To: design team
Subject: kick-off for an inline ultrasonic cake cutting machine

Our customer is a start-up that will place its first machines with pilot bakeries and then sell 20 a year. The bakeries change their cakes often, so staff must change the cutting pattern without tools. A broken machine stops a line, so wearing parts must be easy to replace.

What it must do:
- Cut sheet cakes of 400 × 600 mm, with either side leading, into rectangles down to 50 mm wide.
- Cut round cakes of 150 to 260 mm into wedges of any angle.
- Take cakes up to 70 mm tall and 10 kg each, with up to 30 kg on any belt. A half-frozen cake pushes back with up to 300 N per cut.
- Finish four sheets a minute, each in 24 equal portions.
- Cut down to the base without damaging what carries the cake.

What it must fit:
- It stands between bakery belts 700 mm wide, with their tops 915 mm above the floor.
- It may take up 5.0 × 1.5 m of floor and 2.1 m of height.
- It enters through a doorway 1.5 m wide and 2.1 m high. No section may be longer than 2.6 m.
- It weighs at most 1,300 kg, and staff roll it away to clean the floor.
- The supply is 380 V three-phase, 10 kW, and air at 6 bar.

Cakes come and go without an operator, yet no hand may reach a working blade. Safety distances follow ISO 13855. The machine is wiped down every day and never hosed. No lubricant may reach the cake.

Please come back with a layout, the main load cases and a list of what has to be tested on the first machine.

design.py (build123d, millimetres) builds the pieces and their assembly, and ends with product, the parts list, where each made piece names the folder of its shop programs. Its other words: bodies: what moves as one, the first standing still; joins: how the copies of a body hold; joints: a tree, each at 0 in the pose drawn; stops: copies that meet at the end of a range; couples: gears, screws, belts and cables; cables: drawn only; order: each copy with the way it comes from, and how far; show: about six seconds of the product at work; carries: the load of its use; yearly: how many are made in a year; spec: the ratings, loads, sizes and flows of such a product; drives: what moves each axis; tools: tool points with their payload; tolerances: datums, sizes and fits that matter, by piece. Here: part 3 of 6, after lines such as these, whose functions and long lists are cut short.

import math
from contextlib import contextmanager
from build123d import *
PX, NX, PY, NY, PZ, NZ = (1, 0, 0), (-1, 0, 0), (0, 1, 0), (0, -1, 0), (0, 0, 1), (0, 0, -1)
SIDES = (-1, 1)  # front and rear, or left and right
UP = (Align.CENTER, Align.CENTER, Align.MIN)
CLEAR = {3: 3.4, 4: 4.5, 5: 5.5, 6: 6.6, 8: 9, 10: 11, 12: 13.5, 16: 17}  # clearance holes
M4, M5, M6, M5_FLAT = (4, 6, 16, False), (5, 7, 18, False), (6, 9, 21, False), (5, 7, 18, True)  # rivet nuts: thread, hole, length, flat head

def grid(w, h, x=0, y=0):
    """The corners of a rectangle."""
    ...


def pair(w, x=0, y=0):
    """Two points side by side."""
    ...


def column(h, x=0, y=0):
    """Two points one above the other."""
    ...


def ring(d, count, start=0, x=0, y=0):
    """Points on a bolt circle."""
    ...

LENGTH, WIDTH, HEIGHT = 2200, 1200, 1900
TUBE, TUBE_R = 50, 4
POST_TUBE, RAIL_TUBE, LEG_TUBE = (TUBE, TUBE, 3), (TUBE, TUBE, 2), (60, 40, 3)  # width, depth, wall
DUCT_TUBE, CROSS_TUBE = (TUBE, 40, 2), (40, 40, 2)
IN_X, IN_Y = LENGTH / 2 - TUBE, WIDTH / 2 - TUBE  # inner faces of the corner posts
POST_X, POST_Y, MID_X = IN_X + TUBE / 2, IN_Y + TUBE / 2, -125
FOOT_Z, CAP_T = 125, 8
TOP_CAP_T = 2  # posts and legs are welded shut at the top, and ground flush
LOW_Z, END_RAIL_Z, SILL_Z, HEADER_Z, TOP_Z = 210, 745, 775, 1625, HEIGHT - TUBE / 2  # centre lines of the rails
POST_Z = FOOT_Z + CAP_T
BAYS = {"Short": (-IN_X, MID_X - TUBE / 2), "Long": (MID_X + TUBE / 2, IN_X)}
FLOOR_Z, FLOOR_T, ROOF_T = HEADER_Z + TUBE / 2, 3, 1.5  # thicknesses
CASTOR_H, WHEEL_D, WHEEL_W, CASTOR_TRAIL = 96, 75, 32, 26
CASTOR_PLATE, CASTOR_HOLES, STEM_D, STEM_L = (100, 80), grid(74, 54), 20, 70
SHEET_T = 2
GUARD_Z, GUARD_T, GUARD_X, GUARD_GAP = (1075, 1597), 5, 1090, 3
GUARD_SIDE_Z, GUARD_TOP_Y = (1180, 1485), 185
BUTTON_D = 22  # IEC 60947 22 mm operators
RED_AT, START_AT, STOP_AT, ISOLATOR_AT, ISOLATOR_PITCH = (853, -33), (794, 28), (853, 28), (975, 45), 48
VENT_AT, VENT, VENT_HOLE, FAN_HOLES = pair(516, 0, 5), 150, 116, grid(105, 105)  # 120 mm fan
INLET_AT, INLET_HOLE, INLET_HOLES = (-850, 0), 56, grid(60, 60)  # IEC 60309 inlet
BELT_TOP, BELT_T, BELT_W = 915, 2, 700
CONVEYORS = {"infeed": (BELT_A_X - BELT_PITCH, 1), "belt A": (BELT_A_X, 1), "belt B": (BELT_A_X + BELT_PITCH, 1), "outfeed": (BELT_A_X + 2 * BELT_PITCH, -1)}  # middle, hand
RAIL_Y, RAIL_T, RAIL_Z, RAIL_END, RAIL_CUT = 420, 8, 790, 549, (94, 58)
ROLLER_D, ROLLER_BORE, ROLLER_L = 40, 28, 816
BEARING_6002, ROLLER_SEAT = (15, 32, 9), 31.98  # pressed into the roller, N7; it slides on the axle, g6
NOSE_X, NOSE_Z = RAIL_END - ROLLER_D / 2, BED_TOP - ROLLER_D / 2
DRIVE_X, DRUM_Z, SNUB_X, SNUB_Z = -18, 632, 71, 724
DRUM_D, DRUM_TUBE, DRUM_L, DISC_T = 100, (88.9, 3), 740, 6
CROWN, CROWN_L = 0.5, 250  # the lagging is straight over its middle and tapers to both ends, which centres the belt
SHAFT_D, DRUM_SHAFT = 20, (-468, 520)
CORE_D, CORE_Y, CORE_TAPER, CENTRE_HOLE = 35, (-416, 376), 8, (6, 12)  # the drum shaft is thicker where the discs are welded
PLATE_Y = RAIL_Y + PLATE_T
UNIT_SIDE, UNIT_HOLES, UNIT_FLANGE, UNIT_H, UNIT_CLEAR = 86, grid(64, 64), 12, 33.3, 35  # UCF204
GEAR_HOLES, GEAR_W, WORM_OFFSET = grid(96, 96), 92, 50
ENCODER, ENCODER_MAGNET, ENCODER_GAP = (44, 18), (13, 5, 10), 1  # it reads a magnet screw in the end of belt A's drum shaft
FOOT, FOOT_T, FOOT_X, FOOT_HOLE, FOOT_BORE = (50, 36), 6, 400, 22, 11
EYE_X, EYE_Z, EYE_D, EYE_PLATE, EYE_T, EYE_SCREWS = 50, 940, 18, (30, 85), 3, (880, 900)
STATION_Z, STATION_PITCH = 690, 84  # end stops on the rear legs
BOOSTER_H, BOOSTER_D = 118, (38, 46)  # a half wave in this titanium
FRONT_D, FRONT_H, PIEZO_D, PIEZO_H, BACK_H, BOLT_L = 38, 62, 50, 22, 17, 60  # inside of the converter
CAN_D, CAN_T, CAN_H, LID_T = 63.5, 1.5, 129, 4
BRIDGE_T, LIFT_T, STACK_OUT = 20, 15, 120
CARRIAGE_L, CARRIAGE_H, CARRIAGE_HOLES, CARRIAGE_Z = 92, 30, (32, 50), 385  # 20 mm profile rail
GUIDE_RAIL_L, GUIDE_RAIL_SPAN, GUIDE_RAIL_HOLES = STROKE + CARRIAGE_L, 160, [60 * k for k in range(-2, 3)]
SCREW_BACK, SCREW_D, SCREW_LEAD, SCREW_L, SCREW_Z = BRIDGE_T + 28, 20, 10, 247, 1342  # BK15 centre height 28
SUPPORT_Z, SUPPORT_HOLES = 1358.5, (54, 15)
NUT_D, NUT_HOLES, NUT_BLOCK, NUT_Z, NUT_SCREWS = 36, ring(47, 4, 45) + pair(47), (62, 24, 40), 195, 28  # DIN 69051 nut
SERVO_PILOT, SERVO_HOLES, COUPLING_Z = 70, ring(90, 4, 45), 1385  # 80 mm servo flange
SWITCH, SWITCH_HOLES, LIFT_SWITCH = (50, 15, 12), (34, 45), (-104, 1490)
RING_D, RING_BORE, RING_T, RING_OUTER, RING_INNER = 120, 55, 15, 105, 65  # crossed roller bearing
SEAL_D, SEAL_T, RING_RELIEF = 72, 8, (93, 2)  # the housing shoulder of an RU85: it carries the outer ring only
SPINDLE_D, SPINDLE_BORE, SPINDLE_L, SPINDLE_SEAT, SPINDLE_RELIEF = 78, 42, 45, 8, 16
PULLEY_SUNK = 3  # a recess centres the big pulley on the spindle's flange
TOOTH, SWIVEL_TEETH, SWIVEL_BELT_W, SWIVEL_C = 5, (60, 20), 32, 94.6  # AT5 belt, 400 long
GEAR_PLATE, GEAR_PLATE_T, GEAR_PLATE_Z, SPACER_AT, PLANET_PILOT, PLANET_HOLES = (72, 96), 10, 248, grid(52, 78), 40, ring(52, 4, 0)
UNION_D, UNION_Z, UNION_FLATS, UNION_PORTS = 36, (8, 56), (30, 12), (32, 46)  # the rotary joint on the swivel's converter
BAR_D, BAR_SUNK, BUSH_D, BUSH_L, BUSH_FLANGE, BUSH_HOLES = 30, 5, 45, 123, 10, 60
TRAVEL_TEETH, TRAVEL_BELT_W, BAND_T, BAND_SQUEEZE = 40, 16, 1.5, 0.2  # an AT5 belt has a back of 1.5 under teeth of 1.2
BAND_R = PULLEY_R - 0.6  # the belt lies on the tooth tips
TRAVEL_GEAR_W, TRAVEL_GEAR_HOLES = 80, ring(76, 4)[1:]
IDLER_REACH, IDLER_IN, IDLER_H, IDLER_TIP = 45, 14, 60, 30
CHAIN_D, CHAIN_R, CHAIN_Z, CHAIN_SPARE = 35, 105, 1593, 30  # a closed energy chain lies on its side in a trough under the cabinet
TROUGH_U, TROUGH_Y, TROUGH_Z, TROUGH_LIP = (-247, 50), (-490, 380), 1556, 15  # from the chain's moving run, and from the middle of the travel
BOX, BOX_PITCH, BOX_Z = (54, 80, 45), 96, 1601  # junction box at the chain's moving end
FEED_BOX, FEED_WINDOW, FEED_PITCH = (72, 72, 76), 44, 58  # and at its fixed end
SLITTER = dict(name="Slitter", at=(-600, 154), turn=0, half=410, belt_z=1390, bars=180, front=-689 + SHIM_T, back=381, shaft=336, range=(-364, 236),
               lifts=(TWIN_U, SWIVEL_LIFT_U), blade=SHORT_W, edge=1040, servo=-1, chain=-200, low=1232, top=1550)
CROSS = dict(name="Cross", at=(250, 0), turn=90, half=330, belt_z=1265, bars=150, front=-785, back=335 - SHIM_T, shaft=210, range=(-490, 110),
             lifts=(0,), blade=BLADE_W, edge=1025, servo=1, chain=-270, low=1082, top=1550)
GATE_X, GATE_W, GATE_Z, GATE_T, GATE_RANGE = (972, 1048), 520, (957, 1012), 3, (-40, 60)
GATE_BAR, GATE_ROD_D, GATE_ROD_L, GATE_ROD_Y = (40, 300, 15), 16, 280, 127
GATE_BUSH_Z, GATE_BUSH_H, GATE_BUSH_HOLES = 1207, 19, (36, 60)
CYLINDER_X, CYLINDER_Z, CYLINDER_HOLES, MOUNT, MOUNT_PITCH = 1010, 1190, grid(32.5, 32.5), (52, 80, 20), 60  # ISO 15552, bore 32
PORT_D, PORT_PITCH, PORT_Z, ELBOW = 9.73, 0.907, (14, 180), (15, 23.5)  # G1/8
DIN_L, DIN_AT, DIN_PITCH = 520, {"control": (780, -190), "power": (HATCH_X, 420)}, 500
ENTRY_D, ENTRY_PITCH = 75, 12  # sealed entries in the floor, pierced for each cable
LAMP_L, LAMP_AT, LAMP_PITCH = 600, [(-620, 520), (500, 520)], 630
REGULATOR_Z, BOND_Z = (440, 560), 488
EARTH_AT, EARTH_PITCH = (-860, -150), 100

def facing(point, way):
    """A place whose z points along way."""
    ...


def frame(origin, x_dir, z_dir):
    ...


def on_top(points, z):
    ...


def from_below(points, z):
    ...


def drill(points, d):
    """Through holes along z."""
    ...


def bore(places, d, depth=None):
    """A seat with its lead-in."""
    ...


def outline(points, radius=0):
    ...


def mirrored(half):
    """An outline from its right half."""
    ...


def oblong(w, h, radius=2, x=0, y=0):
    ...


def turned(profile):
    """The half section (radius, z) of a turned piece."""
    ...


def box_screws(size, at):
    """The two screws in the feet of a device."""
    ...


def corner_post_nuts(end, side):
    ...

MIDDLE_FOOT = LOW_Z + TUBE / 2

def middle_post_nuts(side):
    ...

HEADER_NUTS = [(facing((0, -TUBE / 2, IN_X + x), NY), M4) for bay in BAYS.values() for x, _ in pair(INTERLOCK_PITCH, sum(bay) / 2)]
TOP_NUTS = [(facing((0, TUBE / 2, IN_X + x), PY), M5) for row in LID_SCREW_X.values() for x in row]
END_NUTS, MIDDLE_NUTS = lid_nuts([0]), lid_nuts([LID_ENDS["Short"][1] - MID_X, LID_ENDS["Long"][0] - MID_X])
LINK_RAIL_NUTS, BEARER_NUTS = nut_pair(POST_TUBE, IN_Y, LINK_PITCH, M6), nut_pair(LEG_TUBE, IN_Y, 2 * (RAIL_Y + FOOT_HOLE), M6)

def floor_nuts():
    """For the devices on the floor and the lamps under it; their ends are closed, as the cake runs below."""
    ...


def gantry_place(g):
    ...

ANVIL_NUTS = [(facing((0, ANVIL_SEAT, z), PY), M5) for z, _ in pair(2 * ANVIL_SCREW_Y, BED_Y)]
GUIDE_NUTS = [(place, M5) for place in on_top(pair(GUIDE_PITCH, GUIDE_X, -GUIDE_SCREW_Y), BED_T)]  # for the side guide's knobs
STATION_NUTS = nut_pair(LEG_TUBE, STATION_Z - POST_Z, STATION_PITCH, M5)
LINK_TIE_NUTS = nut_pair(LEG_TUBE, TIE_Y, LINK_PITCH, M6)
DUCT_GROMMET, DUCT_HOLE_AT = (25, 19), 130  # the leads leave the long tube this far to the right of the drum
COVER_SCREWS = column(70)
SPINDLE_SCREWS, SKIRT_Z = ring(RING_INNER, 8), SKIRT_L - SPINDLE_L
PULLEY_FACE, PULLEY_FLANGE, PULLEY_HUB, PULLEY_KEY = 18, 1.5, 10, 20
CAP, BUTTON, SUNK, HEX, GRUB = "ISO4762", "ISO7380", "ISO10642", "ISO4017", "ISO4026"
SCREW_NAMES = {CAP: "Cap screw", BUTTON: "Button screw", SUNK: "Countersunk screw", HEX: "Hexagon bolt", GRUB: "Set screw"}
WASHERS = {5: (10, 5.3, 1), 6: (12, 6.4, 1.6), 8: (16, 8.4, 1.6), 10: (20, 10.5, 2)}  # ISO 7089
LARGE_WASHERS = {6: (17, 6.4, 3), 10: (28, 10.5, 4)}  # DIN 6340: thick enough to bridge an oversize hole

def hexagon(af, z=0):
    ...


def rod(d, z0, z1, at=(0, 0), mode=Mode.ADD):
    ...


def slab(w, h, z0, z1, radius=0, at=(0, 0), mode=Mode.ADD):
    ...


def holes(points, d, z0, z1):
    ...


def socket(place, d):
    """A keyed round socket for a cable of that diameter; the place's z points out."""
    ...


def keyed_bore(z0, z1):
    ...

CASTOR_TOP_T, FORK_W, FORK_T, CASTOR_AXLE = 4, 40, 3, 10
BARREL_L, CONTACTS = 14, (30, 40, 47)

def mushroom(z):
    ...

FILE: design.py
def make_contact_block():
    with BuildPart() as block:
        rod(29, -BARREL_L - 2, -SHEET_T)
        slab(*CONTACTS[:2], -CONTACTS[2], -BARREL_L - 2, 2)
        holes([(0, 0)], BUTTON_D, -BARREL_L - 2, 0)
    return block.part


ISOLATOR, ISOLATOR_BASE, ISOLATOR_PLATE = (58, 58, 60), (66, 66, 10), (60, 60, 12)


def make_isolator():
    with BuildPart() as switch:
        slab(*ISOLATOR[:2], -SHEET_T - ISOLATOR[2], -SHEET_T, 4)
        holes([(0, 0)], 6.1, -20, 0)
        holes(pair(ISOLATOR_PITCH), 4, -12, 0)
    return switch.part


def make_isolator_plate(size, foot=0):
    with BuildPart() as plate:
        slab(*size[:2], foot, size[2], 5)
        drill([(0, 0)], 6.05)
        drill(pair(ISOLATOR_PITCH), CLEAR[4])
    return plate.part


def make_isolator_knob():
    z = ISOLATOR_PLATE[2]
    with BuildPart() as knob:
        rod(6, -16, z)
        rod(39, z, z + 9)
        slab(11, 48, z + 9, z + 26, 4)
    return knob.part


GRILLE_T, FAN = 12, (120, 38)


def make_grille():
    with BuildPart() as grille:
        slab(VENT, VENT, 0, GRILLE_T, 4)
        chamfer(grille.edges().group_by(Axis.Z)[-1], 3)
        with BuildSketch():
            with GridLocations(1, 10.5, 1, 12):
                Rectangle(94, 5.5)
        extrude(amount=GRILLE_T, mode=Mode.SUBTRACT)
        with BuildSketch(Plane.XY.offset(3)):  # ribbed sides
            with GridLocations(VENT, 10.5, 2, 12):
                Rectangle(4, 5.5)
        extrude(amount=GRILLE_T, mode=Mode.SUBTRACT)
        holes(FAN_HOLES, 4, 0, GRILLE_T - 3)
    return grille.part


def make_fan():
    side, deep = FAN
    with BuildPart() as fan:
        slab(side, side, 0, deep, 6)
        drill([(0, 0)], VENT_HOLE)
        drill(FAN_HOLES, 4.3)
        rod(50, 0, deep - 3)
        slab(side - 2, 6, 0, 3)
        slab(6, side - 2, 0, 3)
        with Locations(*[Rot(0, 0, 72 * k) * Pos(39, 0, deep / 2) * Rot(35, 0, 0) for k in range(5)]):
            Box(34, 30, 1.5)
    return fan.part


INLET = (76, 6, 70)


def make_inlet():
    side, t, long = INLET
    with BuildPart() as inlet:
        slab(side, side, 0, t, 6)
        rod(INLET_HOLE - 1, -25, long)
        holes([(0, 0)], INLET_HOLE - 6, 30, long)
        for at in ring(30, 5, 90):
            rod(6, 30, long - 8, at)
        drill(INLET_HOLES, CLEAR[5])
    return inlet.part


STATION = (68, 53)


def make_stop_station():
    side, high = STATION
    with BuildPart() as box:
        slab(side, side, 0, high, 5)
        slab(20, STATION_PITCH + 14, 0, DEVICE_FOOT, 4)
        drill(column(STATION_PITCH), CLEAR[5])
    return box.part


def make_stop_head():
    with BuildPart() as head:
        mushroom(STATION[1])
    return head.part


# ================================================================ Bought: inside the cabinet
DEVICE_FOOT = 3
DIN_RAIL = (35, 27, 7.5, 1)  # IEC 60715
MODULES = {"Fuse module": (36, 85), "Circuit breaker": (54, 75), "Branch breaker": (54, 75), "Supply breaker": (18, 75), "Contactor": (45, 90),
           "Safety relay": (68, 110), "Motion controller": (200, 85)}  # width, height
MODULE_L, LAMP, REGULATOR = 90, (40, 30), (48, REGULATOR_Z[1] - REGULATOR_Z[0] - 16, 60)


def make_device(size, ports=None, side=1):
    """A case with a foot at each end, cooling slots on top and sockets on one side."""
    w, long, high = size
    with BuildPart() as case:
        slab(w, long, 0, high, 2)
        slab(min(w, 40), long + 30, 0, DEVICE_FOOT, 3)
        drill(box_screws(size, (0, 0)), CLEAR[5])
        for x, z, d in (ports or {}).values():
            socket(facing((x, side * long / 2, z), (0, side, 0)), d)
        if high > 100:
            with Locations(*[(0, 14 * k, high) for k in range(-2, 3)]):
                Box(w - 16, 5, 6, mode=Mode.SUBTRACT)
    return case.part


def chain_end(place):
    """The bracket that grips an end of the energy chain; the place's z points out."""
    with Locations(place):
        Cylinder(CHAIN_D / 2 + 1.4, 12, align=UP)
        Cylinder(CHAIN_D / 2 + 0.1, 12, align=UP, mode=Mode.SUBTRACT)


def make_junction_box():
    """Its x points up."""
    with BuildPart() as box:
        add(make_device(BOX))
        chain_end(Pos(CHAIN_Z - BOX_Z, 0, BOX[2]))
    return box.part


def make_feed_box():
    """It hangs from z = 0, and seals the window in the floor."""
    with BuildPart() as box:
        slab(*FEED_BOX[:2], -FEED_BOX[2], 0, 3)
        holes(column(FEED_PITCH), 5, -12, 0)
        chain_end(facing((0, -FEED_BOX[1] / 2, CHAIN_Z - FLOOR_Z), NY))
    return box.part


def make_din_rail():
    wide, hat, high, t = DIN_RAIL
    with BuildPart() as rail:
        section = outline(mirrored([(hat / 2, 0), (hat / 2, high - t), (wide / 2, high - t), (wide / 2, high), (hat / 2 - t, high), (hat / 2 - t, t)]))
        extrude(Plane.YZ * section, amount=DIN_L / 2, both=True)
        drill(pair(DIN_PITCH), CLEAR[5])
    return rail.part


def make_module(name):
    w, high = MODULES[name]
    wide, _, top, t = DIN_RAIL
    with BuildPart() as module:
        slab(w, MODULE_L, 3, high - 20)
        slab(w, MODULE_L / 2, high - 20, high)
        slab(w, wide, top - t, top, mode=Mode.SUBTRACT)
        slab(w, wide - 1.2, 0, top - t, mode=Mode.SUBTRACT)
    return module.part


def make_earth_bar():
    with BuildPart() as bar:
        slab(EARTH_PITCH + 16, 12, 0, DEVICE_FOOT)
        slab(EARTH_PITCH - 16, 12, DEVICE_FOOT, 12)
        drill(pair(EARTH_PITCH), CLEAR[5])
    return bar.part


def make_duct_grommet():
    """The tube's outer face is z = 0."""
    (hole, inside), wall, flange = DUCT_GROMMET, DUCT_TUBE[2], 2
    with BuildPart() as grommet:
        with Locations((0, 0, flange / 2), (0, 0, -wall - flange / 2)):
            Cylinder(hole / 2 + 3, flange)
        fillet(grommet.edges(), 0.4 * flange)
        rod(hole, -wall, 0)
        drill([(0, 0)], inside)
        fillet(grommet.edges().filter_by(GeomType.CIRCLE).filter_by(lambda edge: edge.radius < inside / 2 + 0.01), 0.2 * flange)
    return grommet.part


def make_cable_entry(cables):
    """It grips the floor, and each of the cables (place, diameter)."""
    r, rim, wall = ENTRY_D / 2, 4, FLOOR_T
    with BuildPart() as entry:
        revolve(turned([(0, -2), (r, -2), (r + rim / 3, 0), (r, 0), (r, wall), (r + rim, wall), (r + rim, wall + 3), (0, wall + 3)]), Axis.Z)
        for at, d in cables:
            drill([at], d)
    return entry.part


def make_lamp():
    with BuildPart() as lamp:
        slab(LAMP_L, LAMP[0], 0, LAMP[1])
        fillet(lamp.edges().filter_by(Axis.X).group_by(Axis.Z)[-1], 15)
        slab(LAMP_PITCH + 16, 24, 0, DEVICE_FOOT, 3)
        drill(pair(LAMP_PITCH), CLEAR[5])
    return lamp.part


# ================================================================ Bought: conveyor parts
def loop(wheels):
    """The face inside a belt that passes (x, y, radius) wheels anticlockwise; a negative radius bends it back."""
    def touch(wheel, heading):
        return wheel[0] + wheel[2] * math.sin(heading), wheel[1] - wheel[2] * math.cos(heading)

    runs = list(zip(wheels, wheels[1:] + wheels[:1]))
    headings = [math.atan2(b[1] - a[1], b[0] - a[0]) - math.asin((b[2] - a[2]) / math.dist(a[:2], b[:2])) for a, b in runs]
    with BuildSketch() as face:
        with BuildLine():
            for (a, b), here, after in zip(runs, headings, headings[1:] + headings[:1]):
                wrap = (after - here) % math.tau - (math.tau if b[2] < 0 else 0)
                Line(touch(a, here), touch(b, here))
                ThreePointArc(touch(b, here), touch(b, here + wrap / 2), touch(b, after))
        make_face()
    return face.sketch


def band(wheels, t, width):
    with BuildPart() as belt:
        extrude(loop([(x, y, r + t) for x, y, r in wheels]), amount=width, dir=PZ)
        extrude(loop(wheels), amount=width, dir=PZ, mode=Mode.SUBTRACT)
    return belt.part


def make_conveyor_belt():
    nose, snub = ROLLER_D / 2, -ROLLER_D / 2 - BELT_T
    return band([(NOSE_X, NOSE_Z, nose), (-NOSE_X, NOSE_Z, nose), (DRIVE_X - SNUB_X, SNUB_Z, snub), (DRIVE_X, DRUM_Z, DRUM_D / 2), (DRIVE_X + SNUB_X, SNUB_Z, snub)], BELT_T, BELT_W)


KNOB_D, KNOB_Z, KNOB_STUD = 25, (6, 17), 20


def make_guide_knob():
    """A star knob on an M5 stud; it clamps the side guide by hand."""
    low, top = KNOB_Z
    with BuildPart() as knob:
        rod(5, -KNOB_STUD, 0)
        rod(12, 0, low)
        rod(KNOB_D, low, top)
        holes(ring(KNOB_D + 3, 6), 8, low, top)
    return knob.part


def make_drum_lagging():
    inside, r, taper = (DRUM_TUBE[0] + 0.1) / 2, DRUM_D / 2, (DRUM_L - CROWN_L) / 2
    with BuildPart() as lagging:
        revolve(turned([(inside, 0), (r - CROWN, 0), (r, taper), (r, DRUM_L - taper), (r - CROWN, DRUM_L), (inside, DRUM_L)]), Axis.Z)
    return lagging.part


def make_unit_housing():
    with BuildPart() as housing:
        slab(UNIT_SIDE, UNIT_SIDE, 0, UNIT_FLANGE, 11)
        with Locations((0, 0, UNIT_FLANGE)):
            Cone(29.5, 27.5, 13.5, align=UP)
        with Locations(facing((0, 20, 19), PY)):  # the grease nipple
            Cylinder(3, 17, align=UP)
        drill([(0, 0)], 47)
        drill(UNIT_HOLES, 12)
    return housing.part


UNIT_GRUBS = [facing((x, y, 28.7), (x, y, 0)) for x, y in ring(SHAFT_D + 12, 3, 90)[1:]]


def make_unit_ring(inner):
    with BuildPart() as part:
        rod(*((28.2, 2.3, UNIT_H) if inner else (47, 6.5, 23.5)))
        drill([(0, 0)], SHAFT_D if inner else 28.3)
        if inner:
            with Locations(*UNIT_GRUBS):
                Hole(6 / 2, 8)
    return part.part


GEAR_SIDE, GEAR_SUNK, SLEEVE_D, GEAR_WHEEL = 120, 10, 35, (56, 20)
MOTOR_Y, MOTOR_D, COWL_D, TERMINALS = (72, 105, 255, 285, 317), 124, 118, (40, 96, 84)  # flange, fins, end shield, cowl and end, below the drum
TERMINALS_Y = 160


def sleeve_seat(length):
    """The hollow shaft's way through a gear case, with room for its wheel."""
    drill([(0, 0)], SLEEVE_D + 0.06)
    holes([(0, 0)], GEAR_WHEEL[0] + 0.06, (length - GEAR_WHEEL[1]) / 2 - 0.03, (length + GEAR_WHEEL[1]) / 2 + 0.03)


def gear_case(w, x=0):
    """A hollow-shaft gear on its plate: the drum's axis is z, and y points down."""
    slab(w, GEAR_SIDE, 0, GEAR_W, 8, (x, 0))
    sleeve_seat(GEAR_W)
    with Locations(*on_top(GEAR_HOLES, GEAR_W)):
        CounterBoreHole(CLEAR[8] / 2, 7, GEAR_SUNK)
    holes(COVER_SCREWS, 6, GEAR_W - 14, GEAR_W)


def motor_plane(y, x=WORM_OFFSET):
    return Plane((x, y, GEAR_W / 2), PX, PY)


def make_worm_gearmotor():
    flange, fins, shield, cowl, _ = MOTOR_Y
    with BuildPart() as motor:
        gear_case(GEAR_SIDE + 24, 12)
        with BuildSketch(motor_plane(GEAR_SIDE / 2)):
            Circle(34)
        extrude(amount=flange - GEAR_SIDE / 2)
        with BuildSketch(motor_plane(flange)):
            Circle(MOTOR_D / 2 - 4)
        extrude(amount=fins - flange)
        with BuildSketch(motor_plane(fins)):
            Circle(MOTOR_D / 2 - 8)
            with PolarLocations(MOTOR_D / 2 - 5, 28):
                Rectangle(10, 3)
        extrude(amount=shield - fins)
        with BuildSketch(motor_plane(shield)):
            RegularPolygon(MOTOR_D / 2 + 3, 8, major_radius=False, rotation=22.5)
        extrude(amount=cowl - shield)
        box, (deep, long, wide) = Plane((WORM_OFFSET + MOTOR_D / 2 - 12, TERMINALS_Y, GEAR_W / 2), PY, PX), TERMINALS
        extrude(box * oblong(long, wide, 8), amount=deep + 2)  # the terminal box, its seam and its lid
        extrude(box * oblong(long - 3, wide - 3, 7), amount=deep + 4)
        extrude(box.offset(deep + 4) * oblong(long, wide, 8), amount=16, taper=5)
        with BuildSketch(box.offset(deep + 20)):
            with Locations(*grid(long - 18, wide - 18)):
                Circle(3.5)
        extrude(amount=2)
    return motor.part

def make_motor_gland():
    face = Plane((DUCT_HOLE_AT, TERMINALS_Y + 25, (GEAR_W - TERMINALS[2]) / 2), PX, NZ)
    with BuildPart() as gland:
        extrude(face * hexagon(19), amount=14)
        with Locations(face.offset(14)):
            Cone(9, 6, 7, align=UP)
            Hole(4.1)
    return gland.part


def make_fan_cowl():
    with BuildPart() as cowl:
        with BuildSketch(motor_plane(MOTOR_Y[3])):
            Circle(COWL_D / 2)
        extrude(amount=MOTOR_Y[4] - MOTOR_Y[3])
        fillet(cowl.edges().group_by(Axis.Y)[-1], 8)
    return cowl.part


BELT_SERVO_END, SERVO_D = 250, 9  # one hybrid cable feeds each servo


def make_belt_servo():
    with BuildPart() as servo:
        gear_case(GEAR_SIDE)
        extrude(motor_plane(GEAR_SIDE / 2, 0) * oblong(80, 80, 10), amount=BELT_SERVO_END - GEAR_SIDE / 2)
        socket(facing((0, BELT_SERVO_END, GEAR_W / 2 - 5), PY), SERVO_D)
    return servo.part


def make_hollow_shaft(length):
    with BuildPart() as sleeve:
        rod(SLEEVE_D, 0.5, length - 0.5)
        rod(GEAR_WHEEL[0], (length - GEAR_WHEEL[1]) / 2, (length + GEAR_WHEEL[1]) / 2)
        keyed_bore(0, length)
    return sleeve.part


ENCODER_FOOT = (20, 86, 8)


def make_belt_encoder():
    """It stands on the back of the gear case, with a hollow for the magnet."""
    (d, high), (af, head, _) = ENCODER, ENCODER_MAGNET
    with BuildPart() as encoder:
        rod(d, 0, high)
        slab(*ENCODER_FOOT[:2], 0, ENCODER_FOOT[2], 6)
        holes([(0, 0)], 2 * af, 0, DRUM_SHAFT[1] - PLATE_Y - GEAR_W + head + ENCODER_GAP)
        drill(COVER_SCREWS, CLEAR[6])
    return encoder.part


def make_encoder_magnet():
    af, head, shank = ENCODER_MAGNET
    with BuildPart() as magnet:
        rod(CENTRE_HOLE[0], -shank, 0)
        extrude(hexagon(af), amount=head)
    return magnet.part


EYE_L, EYE_CASE = (-18, 32), (22, 44)


def make_light_barrier():
    with BuildPart() as eye:
        rod(EYE_D, *EYE_L)
        slab(*EYE_CASE, EYE_T, EYE_L[1], 3, (0, (EYE_CASE[1] - EYE_CASE[0]) / 2))
    return eye.part


# ================================================================ Bought: lifts, swivel and gantries
GUIDE_RAIL, GUIDE_RAIL_SUNK, CARRIAGE_W = (20, 17.5), 8.5, 44


def rail_section(play=0):
    w, h = GUIDE_RAIL[0] / 2 + play, GUIDE_RAIL[1] + play
    return Plane.XZ * outline(mirrored([(w, 0), (w, 6), (w - 2.5, 8.5), (w - 2.5, 11), (w, 13.5), (w, h)]))


def make_guide_rail():
    with BuildPart() as rail:
        extrude(rail_section(), amount=GUIDE_RAIL_L / 2, both=True)
        with Locations(*[(0, y, GUIDE_RAIL[1]) for y in GUIDE_RAIL_HOLES]):
            CounterBoreHole(3, 4.75, GUIDE_RAIL_SUNK)
    return rail.part


def make_carriage():
    with BuildPart() as carriage:
        slab(CARRIAGE_W, CARRIAGE_L, 4.6, CARRIAGE_H)
        extrude(rail_section(0.03), amount=CARRIAGE_L, both=True, mode=Mode.SUBTRACT)
        holes(grid(*CARRIAGE_HOLES), 5, CARRIAGE_H - 6, CARRIAGE_H)
    return carriage.part


JOURNAL, SCREW_END, NUT_FLANGE, NUT_L = (15, 40), (12, 20), (58, 44, 10), 45


def make_ball_screw():
    """Its shoulder is at z = 0."""
    with BuildPart() as screw:
        rod(SCREW_D, -SCREW_L, 0)
        rod(JOURNAL[0], 0, JOURNAL[1])
        rod(SCREW_END[0], JOURNAL[1], JOURNAL[1] + SCREW_END[1])
    return screw.part


def make_ball_nut():
    d, flats, t = NUT_FLANGE
    with BuildPart() as nut:
        rod(d, -t, 0)
        slab(d, flats, -t, 0, mode=Mode.INTERSECT)
        rod(NUT_D - 0.02, 0, NUT_L)
        drill([(0, 0)], SCREW_D + 0.06)
        drill(NUT_HOLES, CLEAR[6])
    return nut.part


SUPPORT, SUPPORT_RING = (70, 27, 38), 25


def make_screw_support():
    """BK15: the screw's axis is z, with its shoulder at z = 0."""
    (w, long, ear), foot, z = SUPPORT, BRIDGE_T - SCREW_BACK, SUPPORT_Z - SCREW_Z
    with BuildPart() as block:
        slab(w, ear, z - long / 2, z + long / 2, 0, (0, foot + ear / 2))
        slab(40, 40, z - long / 2, z + long / 2)
        drill([(0, 0)], SUPPORT_RING + 0.06)
        with Locations(*[facing((x, 0, high), PY) for x, high in grid(*SUPPORT_HOLES, 0, z)]):
            Hole(CLEAR[6] / 2)
    return block.part


def make_support_ring():
    """The inner rings of the two angular-contact bearings, with their spacers and lock nut."""
    z0, z1 = (SUPPORT_Z - SCREW_Z + s * (SUPPORT[1] / 2 + 0.05) for s in SIDES)
    with BuildPart() as rings:
        rod(SUPPORT_RING, 0, JOURNAL[1])
        rod(30, 0, z0)
        rod(30, z1, JOURNAL[1])
        drill([(0, 0)], JOURNAL[0])
    return rings.part


COUPLING, SERVO_SHAFT, SERVO, SERVO_FLANGE, SERVO_SOCKET = (40, 48), (19, 35), (80, 145), 8, (33, 0, 132)


def make_coupling():
    d, long = COUPLING
    with BuildPart() as coupling:
        rod(d, 0, long)
        for z in (long / 3, 2 * long / 3):  # the two disc packs
            rod(d, z - 1, z + 1, mode=Mode.SUBTRACT)
            rod(d - 6, z - 1, z + 1)
        holes([(0, 0)], SCREW_END[0], 0, long / 2)
        holes([(0, 0)], SERVO_SHAFT[0], long / 2, long)
    return coupling.part


def servo_body(side, z0, z1):
    """Stator, brake and encoder cap; the corners leave room for the screws."""
    c = side / 2
    extrude(Pos(0, 0, z0) * outline(mirrored([(0.38 * c, -c), (c, -0.38 * c), (c, 0.38 * c), (0.38 * c, c)])), amount=z1 - z0 - 25, dir=PZ)
    rod(side - 12, z1 - 25, z1)


def make_lift_servo():
    side, long = SERVO
    with BuildPart() as servo:
        slab(side, side, 0, SERVO_FLANGE, 4)
        drill(SERVO_HOLES, CLEAR[6])
        rod(SERVO_PILOT - 0.03, -3, 0)
        servo_body(side, SERVO_FLANGE, long)
        socket(facing(SERVO_SOCKET, PX), SERVO_D)
        holes([(0, 0)], SERVO_SHAFT[0] + 0.06, -3, 40)
    return servo.part


def make_motor_shaft(d, out):
    with BuildPart() as shaft:
        rod(d, -out, 39.95)
    return shaft.part


PLANET, PLANET_SHAFT = (60, 70, 175), (14, 45)


def make_swivel_servo():
    side, gear, long = PLANET
    with BuildPart() as servo:
        slab(side, side, 0, gear, 6)
        rod(PLANET_PILOT - 0.03, -3, 0)
        servo_body(side, gear, long)
        socket(Pos(0, 0, long), SERVO_D)
        holes([(0, 0)], PLANET_SHAFT[0] + 0.06, -3, 40)
        holes(PLANET_HOLES, 5, 0, 12)
    return servo.part


def tip_radius(teeth):
    return teeth * TOOTH / (2 * math.pi) - 0.6


def pulley(teeth, face):
    """A flanged AT5 rim about z = 0."""
    r = tip_radius(teeth)
    with BuildSketch(Plane.XY.offset(-face / 2)) as rim:
        Circle(r)
        with PolarLocations(r, teeth):
            Circle(1.3, mode=Mode.SUBTRACT)
    extrude(rim.sketch, amount=face)
    for z in (-face / 2 - PULLEY_FLANGE, face / 2):
        rod(2 * r + 7, z, z + PULLEY_FLANGE)


SWIVEL_FACE = 36
SWIVEL_PULLEY_H = SWIVEL_FACE + 2 * PULLEY_FLANGE


def make_swivel_pulley(big):
    with BuildPart() as wheel:
        pulley(SWIVEL_TEETH[0 if big else 1], SWIVEL_FACE)
        drill([(0, 0)], BOOSTER_D[1] + 2 if big else PLANET_SHAFT[0])
        if big:
            bore([facing((0, 0, -SWIVEL_PULLEY_H / 2), NZ)], SPINDLE_D, PULLEY_SUNK)
            drill(SPINDLE_SCREWS, CLEAR[5])
    return wheel.part


def make_swivel_belt():
    return band([(0, 0, tip_radius(SWIVEL_TEETH[0])), (SWIVEL_C, 0, tip_radius(SWIVEL_TEETH[1]))], BAND_T, SWIVEL_BELT_W)


def make_travel_belt(g):
    return band([(g["shaft"], 0, BAND_R), (g["front"] + IDLER_REACH, 0, BAND_R)], BAND_T, TRAVEL_BELT_W)


HUB_D, HUB_Z = 40, -PULLEY_FACE / 2 - PULLEY_FLANGE - PULLEY_HUB
IDLER_PIN = 20


def make_travel_pulley():
    with BuildPart() as wheel:
        pulley(TRAVEL_TEETH, PULLEY_FACE)
        rod(HUB_D, HUB_Z, HUB_Z + PULLEY_HUB)
        keyed_bore(HUB_Z, PULLEY_FACE)
        with Locations(facing((0, HUB_D / 2, HUB_Z + PULLEY_HUB / 2), PY)):
            Hole(5 / 2, HUB_D / 2)
    return wheel.part


def make_idler():
    with BuildPart() as wheel:
        pulley(TRAVEL_TEETH, PULLEY_FACE)
        drill([(0, 0)], IDLER_PIN + 0.06)
    return wheel.part


def make_idler_stud():
    z = PULLEY_FACE / 2 + PULLEY_FLANGE + 0.05
    with BuildPart() as stud:
        rod(30, -IDLER_IN, -z)
        rod(IDLER_PIN, -z, z)
        rod(26, z, z + 3)
        holes([(0, 0)], 10, -IDLER_IN, 20 - IDLER_IN)
    return stud.part


TRAVEL_GEAR, TRAVEL_MOTOR = 86, (60, -30, 185)  # side of the case; side, offset and end of the motor


def make_travel_servo():
    """The cross shaft is z, its flange is at z = 0, and the motor hangs toward -y."""
    side, x, end = TRAVEL_MOTOR
    with BuildPart() as servo:
        slab(TRAVEL_GEAR, TRAVEL_GEAR, 0, TRAVEL_GEAR_W, 8)
        extrude(Plane((x, -TRAVEL_GEAR / 2, TRAVEL_GEAR_W / 2), PX, NY) * oblong(side, side, 8), amount=end - TRAVEL_GEAR / 2)
        socket(facing((x, TRAVEL_GEAR / 2, TRAVEL_GEAR_W / 2), PY), SERVO_D)
        sleeve_seat(TRAVEL_GEAR_W)
        drill(TRAVEL_GEAR_HOLES, CLEAR[6])
    return servo.part


def make_slewing_ring(inner):
    r, z, rim = (RING_OUTER + RING_INNER) / 4 + (0 if inner else 0.05), RING_T / 2, (RING_BORE if inner else RING_D) / 2
    with BuildPart() as part:
        revolve(turned([(rim, 0), (r, 0), (r, z - 4), (r + 4, z), (r, z + 4), (r, RING_T), (rim, RING_T)]), Axis.Z)
        if inner:
            drill(SPINDLE_SCREWS, 5)
        else:
            with Locations(*on_top(ring(RING_OUTER, 8, 22.5), RING_T)):
                CounterBoreHole(2.75, 4.75, 5.4)
    return part.part


def make_lip_seal():
    """Drawn free: its rim grips the seat, and its lip the spindle."""
    r, lip = SEAL_D / 2 + 0.1, RING_BORE / 2 - 0.2
    with BuildPart() as seal:
        revolve(turned([(r, 0), (r, SEAL_T), (r - 2, SEAL_T), (r - 2, 2), (lip + 3, 2), (lip + 2, SEAL_T - 1), (lip, SEAL_T - 2), (lip + 1, 0)]), Axis.Z)
    return seal.part


def make_switch():
    """An inductive switch whose tip is the origin; its body lies along +x."""
    with BuildPart() as switch:
        slab(*SWITCH[:2], 0, SWITCH[2], 1, (SWITCH[0] / 2, 0))
        drill([(x, 0) for x in SWITCH_HOLES], CLEAR[3])
    return switch.part


def bar_length(g):
    return g["back"] - g["front"] + 2 * BAR_SUNK


def make_guide_bar(d, length, thread, ends):
    """A hardened shaft, tapped at one end or at both."""
    with BuildPart() as bar:
        rod(d - 0.01, 0, length)
        chamfer(bar.edges().filter_by(GeomType.CIRCLE), 1)
        for z in (0, length - 2 * thread)[:ends]:
            holes([(0, 0)], thread, z, z + 2 * thread)
    return bar.part


BUSH_SUNK, COLLAR = 6.1, (54, 15, 5)


def make_ball_bush():
    """The flange seats on z = 0."""
    with BuildPart() as bush:
        rod(74, 0, BUSH_FLANGE)
        rod(BUSH_D - 0.02, BUSH_FLANGE - BUSH_L, 0)
        drill([(0, 0)], BAR_D + 0.04)
        with Locations(*on_top(ring(BUSH_HOLES, 4, 45), BUSH_FLANGE)):
            CounterBoreHole(CLEAR[6] / 2, 5.5, BUSH_SUNK)
    return bush.part


def make_stop_collar():
    """Its bumper's face is z = 0."""
    d, wide, pad = COLLAR
    with BuildPart() as collar:
        rod(BUSH_D - 2, 0, pad)
        rod(d, pad, pad + wide)
        drill([(0, 0)], BAR_D - 0.01)
        slab(d / 2, 1.5, 0, pad + wide, 0, (d / 4, 0), Mode.SUBTRACT)
    return collar.part


def make_piezo_stack():
    """Four rings between their electrodes."""
    with BuildPart() as stack:
        rod(PIEZO_D - 2, 0, PIEZO_H)
        for k in range(4):
            rod(PIEZO_D, (k + 0.05) * PIEZO_H / 4, (k + 0.95) * PIEZO_H / 4)
        drill([(0, 0)], CLEAR[16])
    return stack.part


def make_fitting(thread, af, high, way=0):
    """A socket, air fitting or exhaust valve that screws into the converter's lid."""
    with BuildPart() as fitting:
        rod(thread, -LID_T, 0)
        extrude(hexagon(af), amount=4)
        rod(af - 1, 4, high)
        if way:
            drill([(0, 0)], way)
    return fitting.part


UNION_SHAFT = 16


def make_union_rotor():
    """Its stem screws into the converter's lid, and passes the two leads and the air."""
    low, top = UNION_Z
    with BuildPart() as rotor:
        rod(12, -LID_T, 0)
        extrude(hexagon(17), amount=low - 2)
        rod(UNION_SHAFT, low - 2, top - 6)
        rod(UNION_SHAFT + 8, low + 16, top - 6)
        holes([(0, 0)], 3, -LID_T, top - 10)
    return rotor.part


def make_union_housing():
    (low, top), (flats, high) = UNION_Z, UNION_FLATS
    with BuildPart() as housing:
        rod(UNION_D, low, top)
        for at in pair(flats + UNION_D):
            slab(UNION_D, UNION_D, low, low + high, 0, at, Mode.SUBTRACT)
        for z, d in zip(UNION_PORTS, (6, 4)):
            socket(facing((UNION_D / 2 - 2, 0, z), PX), d)
        holes([(0, 0)], UNION_SHAFT + 0.06, low, top - 6)
        holes([(0, 0)], UNION_SHAFT + 8.06, low + 15.97, top - 5.97)
    return housing.part


# ================================================================ Bought: the stop gate's cylinder and guides
GATE_BUSH, BARREL, PISTON, PISTON_ROD, JOINT_THREAD = (50, 85, 38.5), (47, 194), (32, 24), 12, 22
GATE_TOP = GATE_Z[1] + GATE_BAR[2]
ROD_END_Z = CYLINDER_Z - 48 - GATE_RANGE[1]
BORE_Z = 35


def make_gate_bush():
    """The rod's axis is y."""
    with BuildPart() as block:
        slab(*GATE_BUSH[:2], 0, GATE_BUSH[2])
        with Locations(facing((0, 0, GATE_BUSH_H), PY)):
            Hole(GATE_ROD_D / 2 + 0.02)
        holes(grid(*GATE_BUSH_HOLES), 5, 0, 12)
    return block.part


def make_air_cylinder():
    side, long = BARREL
    with BuildPart() as barrel:
        slab(side, side, 0, long, 6)
        rod(30, -18, 0)
        holes([(0, 0)], PISTON_ROD + 0.06, -18, BORE_Z)
        holes([(0, 0)], PISTON[0] + 0.06, BORE_Z, BORE_Z + PISTON[1] + GATE_RANGE[1] - GATE_RANGE[0])
        holes(CYLINDER_HOLES, 6, 0, 16)
        with Locations(*[facing((-side / 2, 0, z), NX) for z in PORT_Z]):
            Hole(PORT_D / 2, 8)
    return barrel.part


def make_air_elbow():
    """The hose comes from +x."""
    high, reach = ELBOW
    with BuildPart() as elbow:
        rod(PORT_D, -6, 0)
        extrude(hexagon(13), amount=5)
        rod(15, 5, high + 7.5)
        with Locations(facing((0, 0, high), PX)):
            Cylinder(7, reach, align=UP)
            Cylinder(2.5, reach, align=UP, mode=Mode.SUBTRACT)
        holes([(0, 0)], 5.6, -6, high + 3)
    return elbow.part


def make_piston_rod():
    end, piston = ROD_END_Z - CYLINDER_Z, BORE_Z - GATE_RANGE[0]
    with BuildPart() as part:
        rod(10, end, end + JOINT_THREAD)
        rod(PISTON_ROD, end + JOINT_THREAD, piston)
        rod(PISTON[0], piston, piston + PISTON[1])
    return part.part


def make_floating_joint():
    top = ROD_END_Z + JOINT_THREAD - GATE_TOP
    with BuildPart() as joint:
        rod(10, -GATE_BAR[2] + 1, 0)
        rod(34, 0, 24)
        extrude(hexagon(17, 24), amount=top - 24)
        holes([(0, 0)], 10, top - JOINT_THREAD - 2, top)
    return joint.part


# ================================================================ Where each copy goes, and in what order
PLACES, SCREWS, BODIES, ORDER = {}, {}, {"frame": []}, []
JOINS, JOINTS, COUPLES, STOPS, DRIVES, TOOLS, CARRIES, CABLES, FLOWS = [], [], [], [], [], [], [], [], []
HERE = Location()
stations, carriers, benches, groups, unriveted, bonds = [HERE], ["frame"], [ORDER], [], [], []
RIVET_NUTS = {"Rivet nut M4": M4, "Rivet nut M5": M5, "Rivet nut M6": M6, "Flat rivet nut M5": M5_FLAT}
RIVETED = {
    "Front left post": corner_post_nuts(-1, -1), "Front right post": corner_post_nuts(1, -1), "Rear left post": corner_post_nuts(-1, 1), "Rear right post": corner_post_nuts(1, 1),
    "Front middle post": middle_post_nuts(-1), "Rear middle post": middle_post_nuts(1), "Front header rail": HEADER_NUTS, "Rear header rail": HEADER_NUTS, "Top rail": TOP_NUTS,
    "Top end rail": END_NUTS, "Top middle rail": MIDDLE_NUTS, "Link rail": LINK_RAIL_NUTS, "Bearer": BEARER_NUTS, "Cabinet floor": floor_nuts(), "Anvil tube": ANVIL_NUTS, "Infeed bed": GUIDE_NUTS, "Stop leg": STATION_NUTS, "Link tie": LINK_TIE_NUTS,
}


@contextmanager
def at(place=HERE, body=None):
    """Work in the coordinates of a place, and on a body."""
    stations.append(stations[-1] * place)
    carriers.append(body or carriers[-1])
    yield
    stations.pop()
    carriers.pop()


def spot(point, place=HERE):
    return [round(v, 3) + 0 for v in (stations[-1] * place * Pos(*point)).position]


def heading(way, place=HERE):
    start = stations[-1] * place
    return [round(v, 5) + 0 for v in (start * Pos(*way)).position - start.position]


def put(pieces, places=(HERE,), way=PZ, travel=60, then=(), in_place=None):
    """Fit copies; way (their own) and then more moves (the station's) lead out again. The parts of one unit come as {piece: body}."""
    unit = pieces if isinstance(pieces, dict) else {pieces: None}
    made, steps = {piece: [] for piece in unit}, {}
    for place in places:
        for piece, body in unit.items():
            PLACES.setdefault(piece, []).append(stations[-1] * place)
            name = f"{piece}-{len(PLACES[piece])}"
            made[piece].append(name)
            if piece in RIVETED:
                unriveted.append((name, PLACES[piece][-1], RIVETED[piece]))
            BODIES.setdefault(body or carriers[-1], []).append(name)
            steps.setdefault(tuple(heading(way, place)), []).append(name)
    for source, names in steps.items():
        move = {"path": [[travel * v for v in source], *map(heading, then)]} if then else {"from": list(source), "travel": travel}
        benches[-1].append({"put": names, **({"in_place": in_place} if in_place else move)})
    return list(made.values()) if unit is pieces else made[pieces]


@contextmanager
def bench(name, way=PZ, travel=100, path=None):
    """What is put inside is built aside, and then fitted as one."""
    groups.append(name)
    name = f"{name} {groups.count(name)}"
    benches.append([])
    yield
    steps = benches.pop()
    move = {"path": path} if path else {"from": heading(way), "travel": travel}
    benches[-1] += [{"group": name, "steps": steps}, {"put": ["@" + name], **move}]


def screw(standard, d, length, places, travel=None, then=()):
    name = f"{SCREW_NAMES[standard]} M{d}x{length}"
    SCREWS[name] = (standard, d, length)
    seat = Pos(0, 0, -0.05 if standard == SUNK else 0)
    return put(name, [place * seat for place in places], travel=travel or length + 5, then=then)


def washer_screw(standard, d, length, places, large=False, travel=None):
    put(f"Large washer M{d}" if large else f"Washer M{d}", places, travel=travel or length + 5)
    screw(standard, d, length, [place * Pos(0, 0, (LARGE_WASHERS if large else WASHERS)[d][2]) for place in places], travel)


def set_rivet_nuts():
    """Into what has just been welded."""
    while unriveted:
        host, place, nuts = unriveted.pop(0)
        for name, kind in RIVET_NUTS.items():
            join("crimp", [host], put(name, [place * p for p, nut in nuts if nut == kind], travel=45))


def join(kind, these, those):
    """Join each of these to each of those."""
    JOINS.extend([a, b, kind] for a in these for b in those)


def joint(name, kind, point, axis, **more):
    JOINTS.append({"name": name, "type": kind, "on": carriers[-1], "moves": name, "at": spot(point), "axis": heading(axis), **more})
    return name


def copies(name, piece):
    return [place * piece for place in PLACES[name]]


# ---------------------------------------------------------------- Frame
def along_x(x, y, z):
    return frame((x, y, z), PY, PX)


def along_y(x, y, z):
    return frame((x, y, z), NX, PY)


def outside(x, y, z):
    """Upright, with its z pointing away from the middle of the belt."""
    s = 1 if y > 0 else -1
    return frame((x, y, z), (-s, 0, 0), (0, s, 0))


def side_frame(s):
    """The front or the rear of the frame; it gives the posts and rails that cross rails meet."""
    y, word = s * POST_Y, "Front" if s < 0 else "Rear"
    left = put(f"{word} left post", [Pos(-POST_X, y, POST_Z)])
    low = put("Low rail", [along_x(-IN_X, y, LOW_Z)])
    middle = put(f"{word} middle post", [Pos(MID_X, y, MIDDLE_FOOT)])
    sills = {bay: put(f"{bay} sill", [along_x(x0, y, SILL_Z)], PX) for bay, (x0, _) in BAYS.items()}
    header = put(f"{word} header rail", [along_x(-IN_X, y, HEADER_Z)], PY)
    top = put("Top rail", [along_x(-IN_X, y, TOP_Z)], PY)
    right = put(f"{word} right post", [Pos(POST_X, y, POST_Z)], PX)
    join("weld", left + right, low + header + top)
    join("weld", middle, low + header + sills["Short"] + sills["Long"])
    for post, end, bay in ((left, -1, "Short"), (right, 1, "Long")):
        join("weld", post, sills[bay])
        join("weld", post, put("Post cap", [Pos(end * POST_X, y, FOOT_Z)], NZ))
        join("weld", post, put("Post top cap", [Pos(end * POST_X, y, HEIGHT - TOP_CAP_T)]))
        join("weld", post, put("Guard tab", [frame((end * GUARD_X, s * IN_Y, z), (0, -s, 0), (-end, 0, 0)) for z in GUARD_SIDE_Z], PX))
    for post, x, inward in ((left, BAYS["Short"][0], 1), (middle, BAYS["Short"][1], -1)):
        join("weld", post, put("Gantry lug", [frame((x, s * IN_Y, SLITTER["belt_z"]), (inward, 0, 0), (0, s, 0))], PX))
    for post, x, outward in ((middle, BAYS["Long"][0], -1), (right, BAYS["Long"][1], 1)):
        join("weld", post, put("Gantry lug", [frame((x, s * IN_Y, CROSS["belt_z"]), (0, -s, 0), (outward, 0, 0))], PX))
    return {-POST_X: left, POST_X: right, LOW_Z: low, HEADER_Z: header, TOP_Z: top, **sills}


def castor(x, y, turn):
    """On a levelling stem that is plug-welded into its plate."""
    with at(Pos(x, y, 0) * Rot(0, 0, turn)), bench("castor", NZ, 60):
        join("weld", put("Castor plate", [Pos(0, 0, CASTOR_H)]), put("Castor stem", [Pos(0, 0, CASTOR_H + STEM_L)]))
        put({"Castor fork": None, "Castor wheel": None}, way=NZ)
        screw(CAP, 8, 12, from_below(CASTOR_HOLES, CASTOR_H - CASTOR_TOP_T))
        put("Lock nut", [facing((0, 0, FOOT_Z), NZ)], NZ, 70)


def build_frame():
    front = side_frame(-1)
    crossing = []  # copies, and what they are welded to on both sides
    for x in (-POST_X, MID_X, POST_X):
        for z in (TOP_Z, HEADER_Z, LOW_Z if x == MID_X else END_RAIL_Z):
            rail = put("Cross rail" if z != TOP_Z else "Top middle rail" if x == MID_X else "Top end rail", [along_y(x, -IN_Y, z)])
            crossing.append((rail, z if x == MID_X else x))
            if z == HEADER_Z and x != MID_X:
                end = 1 if x > 0 else -1
                join("weld", rail, put("Guard tab", [frame((end * GUARD_X, s * GUARD_TOP_Y, z - TUBE / 2), NZ, (-end, 0, 0)) for s in SIDES], PX))
        if x != MID_X:
            crossing.append((put("Link rail", [along_y(x, -IN_Y, LOW_Z)]), x))
    for name, bay in (("belt A", "Short"), ("belt B", "Long")):
        crossing.append((put("Bearer", [along_y(x, -IN_Y, RAIL_Z - LEG_TUBE[1] / 2) for x, _ in pair(2 * FOOT_X, CONVEYORS[name][0])]), bay))
    floor = put("Cabinet floor", [Pos(0, 0, FLOOR_Z)], PY, 1200)
    crossing.append((floor, HEADER_Z))
    troughs = [gantry_place(g) * Pos(g["chain"] + sum(TROUGH_U) / 2, (sum(g["range"]) + sum(TROUGH_Y)) / 2, TROUGH_Z) for g in (SLITTER, CROSS)]
    join("weld", floor, put("Chain trough", troughs, NZ, 200))
    with bench("rear frame", PY, 200):
        rear = side_frame(1)
    for names, key in crossing:
        join("weld", names, front[key] + rear[key])
    set_rivet_nuts()
    for (x, y), turn in zip(grid(2 * POST_X, 2 * POST_Y), (0, 180, -90, 180)):
        castor(x, y, turn)


# ---------------------------------------------------------------- Conveyors
def roller(name, axle, x, z, way):
    """A tube on two sealed bearings, which slide on a fixed axle."""
    body = joint(name, "hinge", (x, 0, z), PY)
    with bench("roller", way, 120), at(facing((x, 0, z), PY)):
        with at(body=body):
            shell = put("Roller", [Pos(0, 0, -ROLLER_L / 2)])
        put(axle, travel=900)
        outer, _ = put({"Roller bearing outer ring": body, "Roller bearing inner ring": None}, [facing((0, 0, s * (ROLLER_L / 2 - BEARING_6002[2])), (0, 0, s)) for s in SIDES])
    join("press", shell, outer)
    return shell[0]


def bearing_unit(body):
    """A UCF204 on z = 0."""
    put({"Bearing housing": None, "Bearing outer ring": None, "Bearing inner ring": body}, travel=100)
    washer_screw(HEX, 10, 25, on_top(UNIT_HOLES, UNIT_FLANGE))


def drum(x):
    with bench("drum", NY, 1000), at(frame((x, 0, DRUM_Z), PX, PY)):
        shaft = put("Drum shaft")
        discs = put("Drum disc", [facing((0, 0, s * (DRUM_L / 2 - DISC_T)), (0, 0, s)) for s in SIDES], travel=170)
        shell = put("Drum tube", [Pos(0, 0, -DRUM_L / 2)], travel=900)
        lagging = put("Drum lagging", [Pos(0, 0, -DRUM_L / 2)], travel=900)
    join("weld", discs, shaft + shell)
    join("glue", lagging, shell)
    return lagging
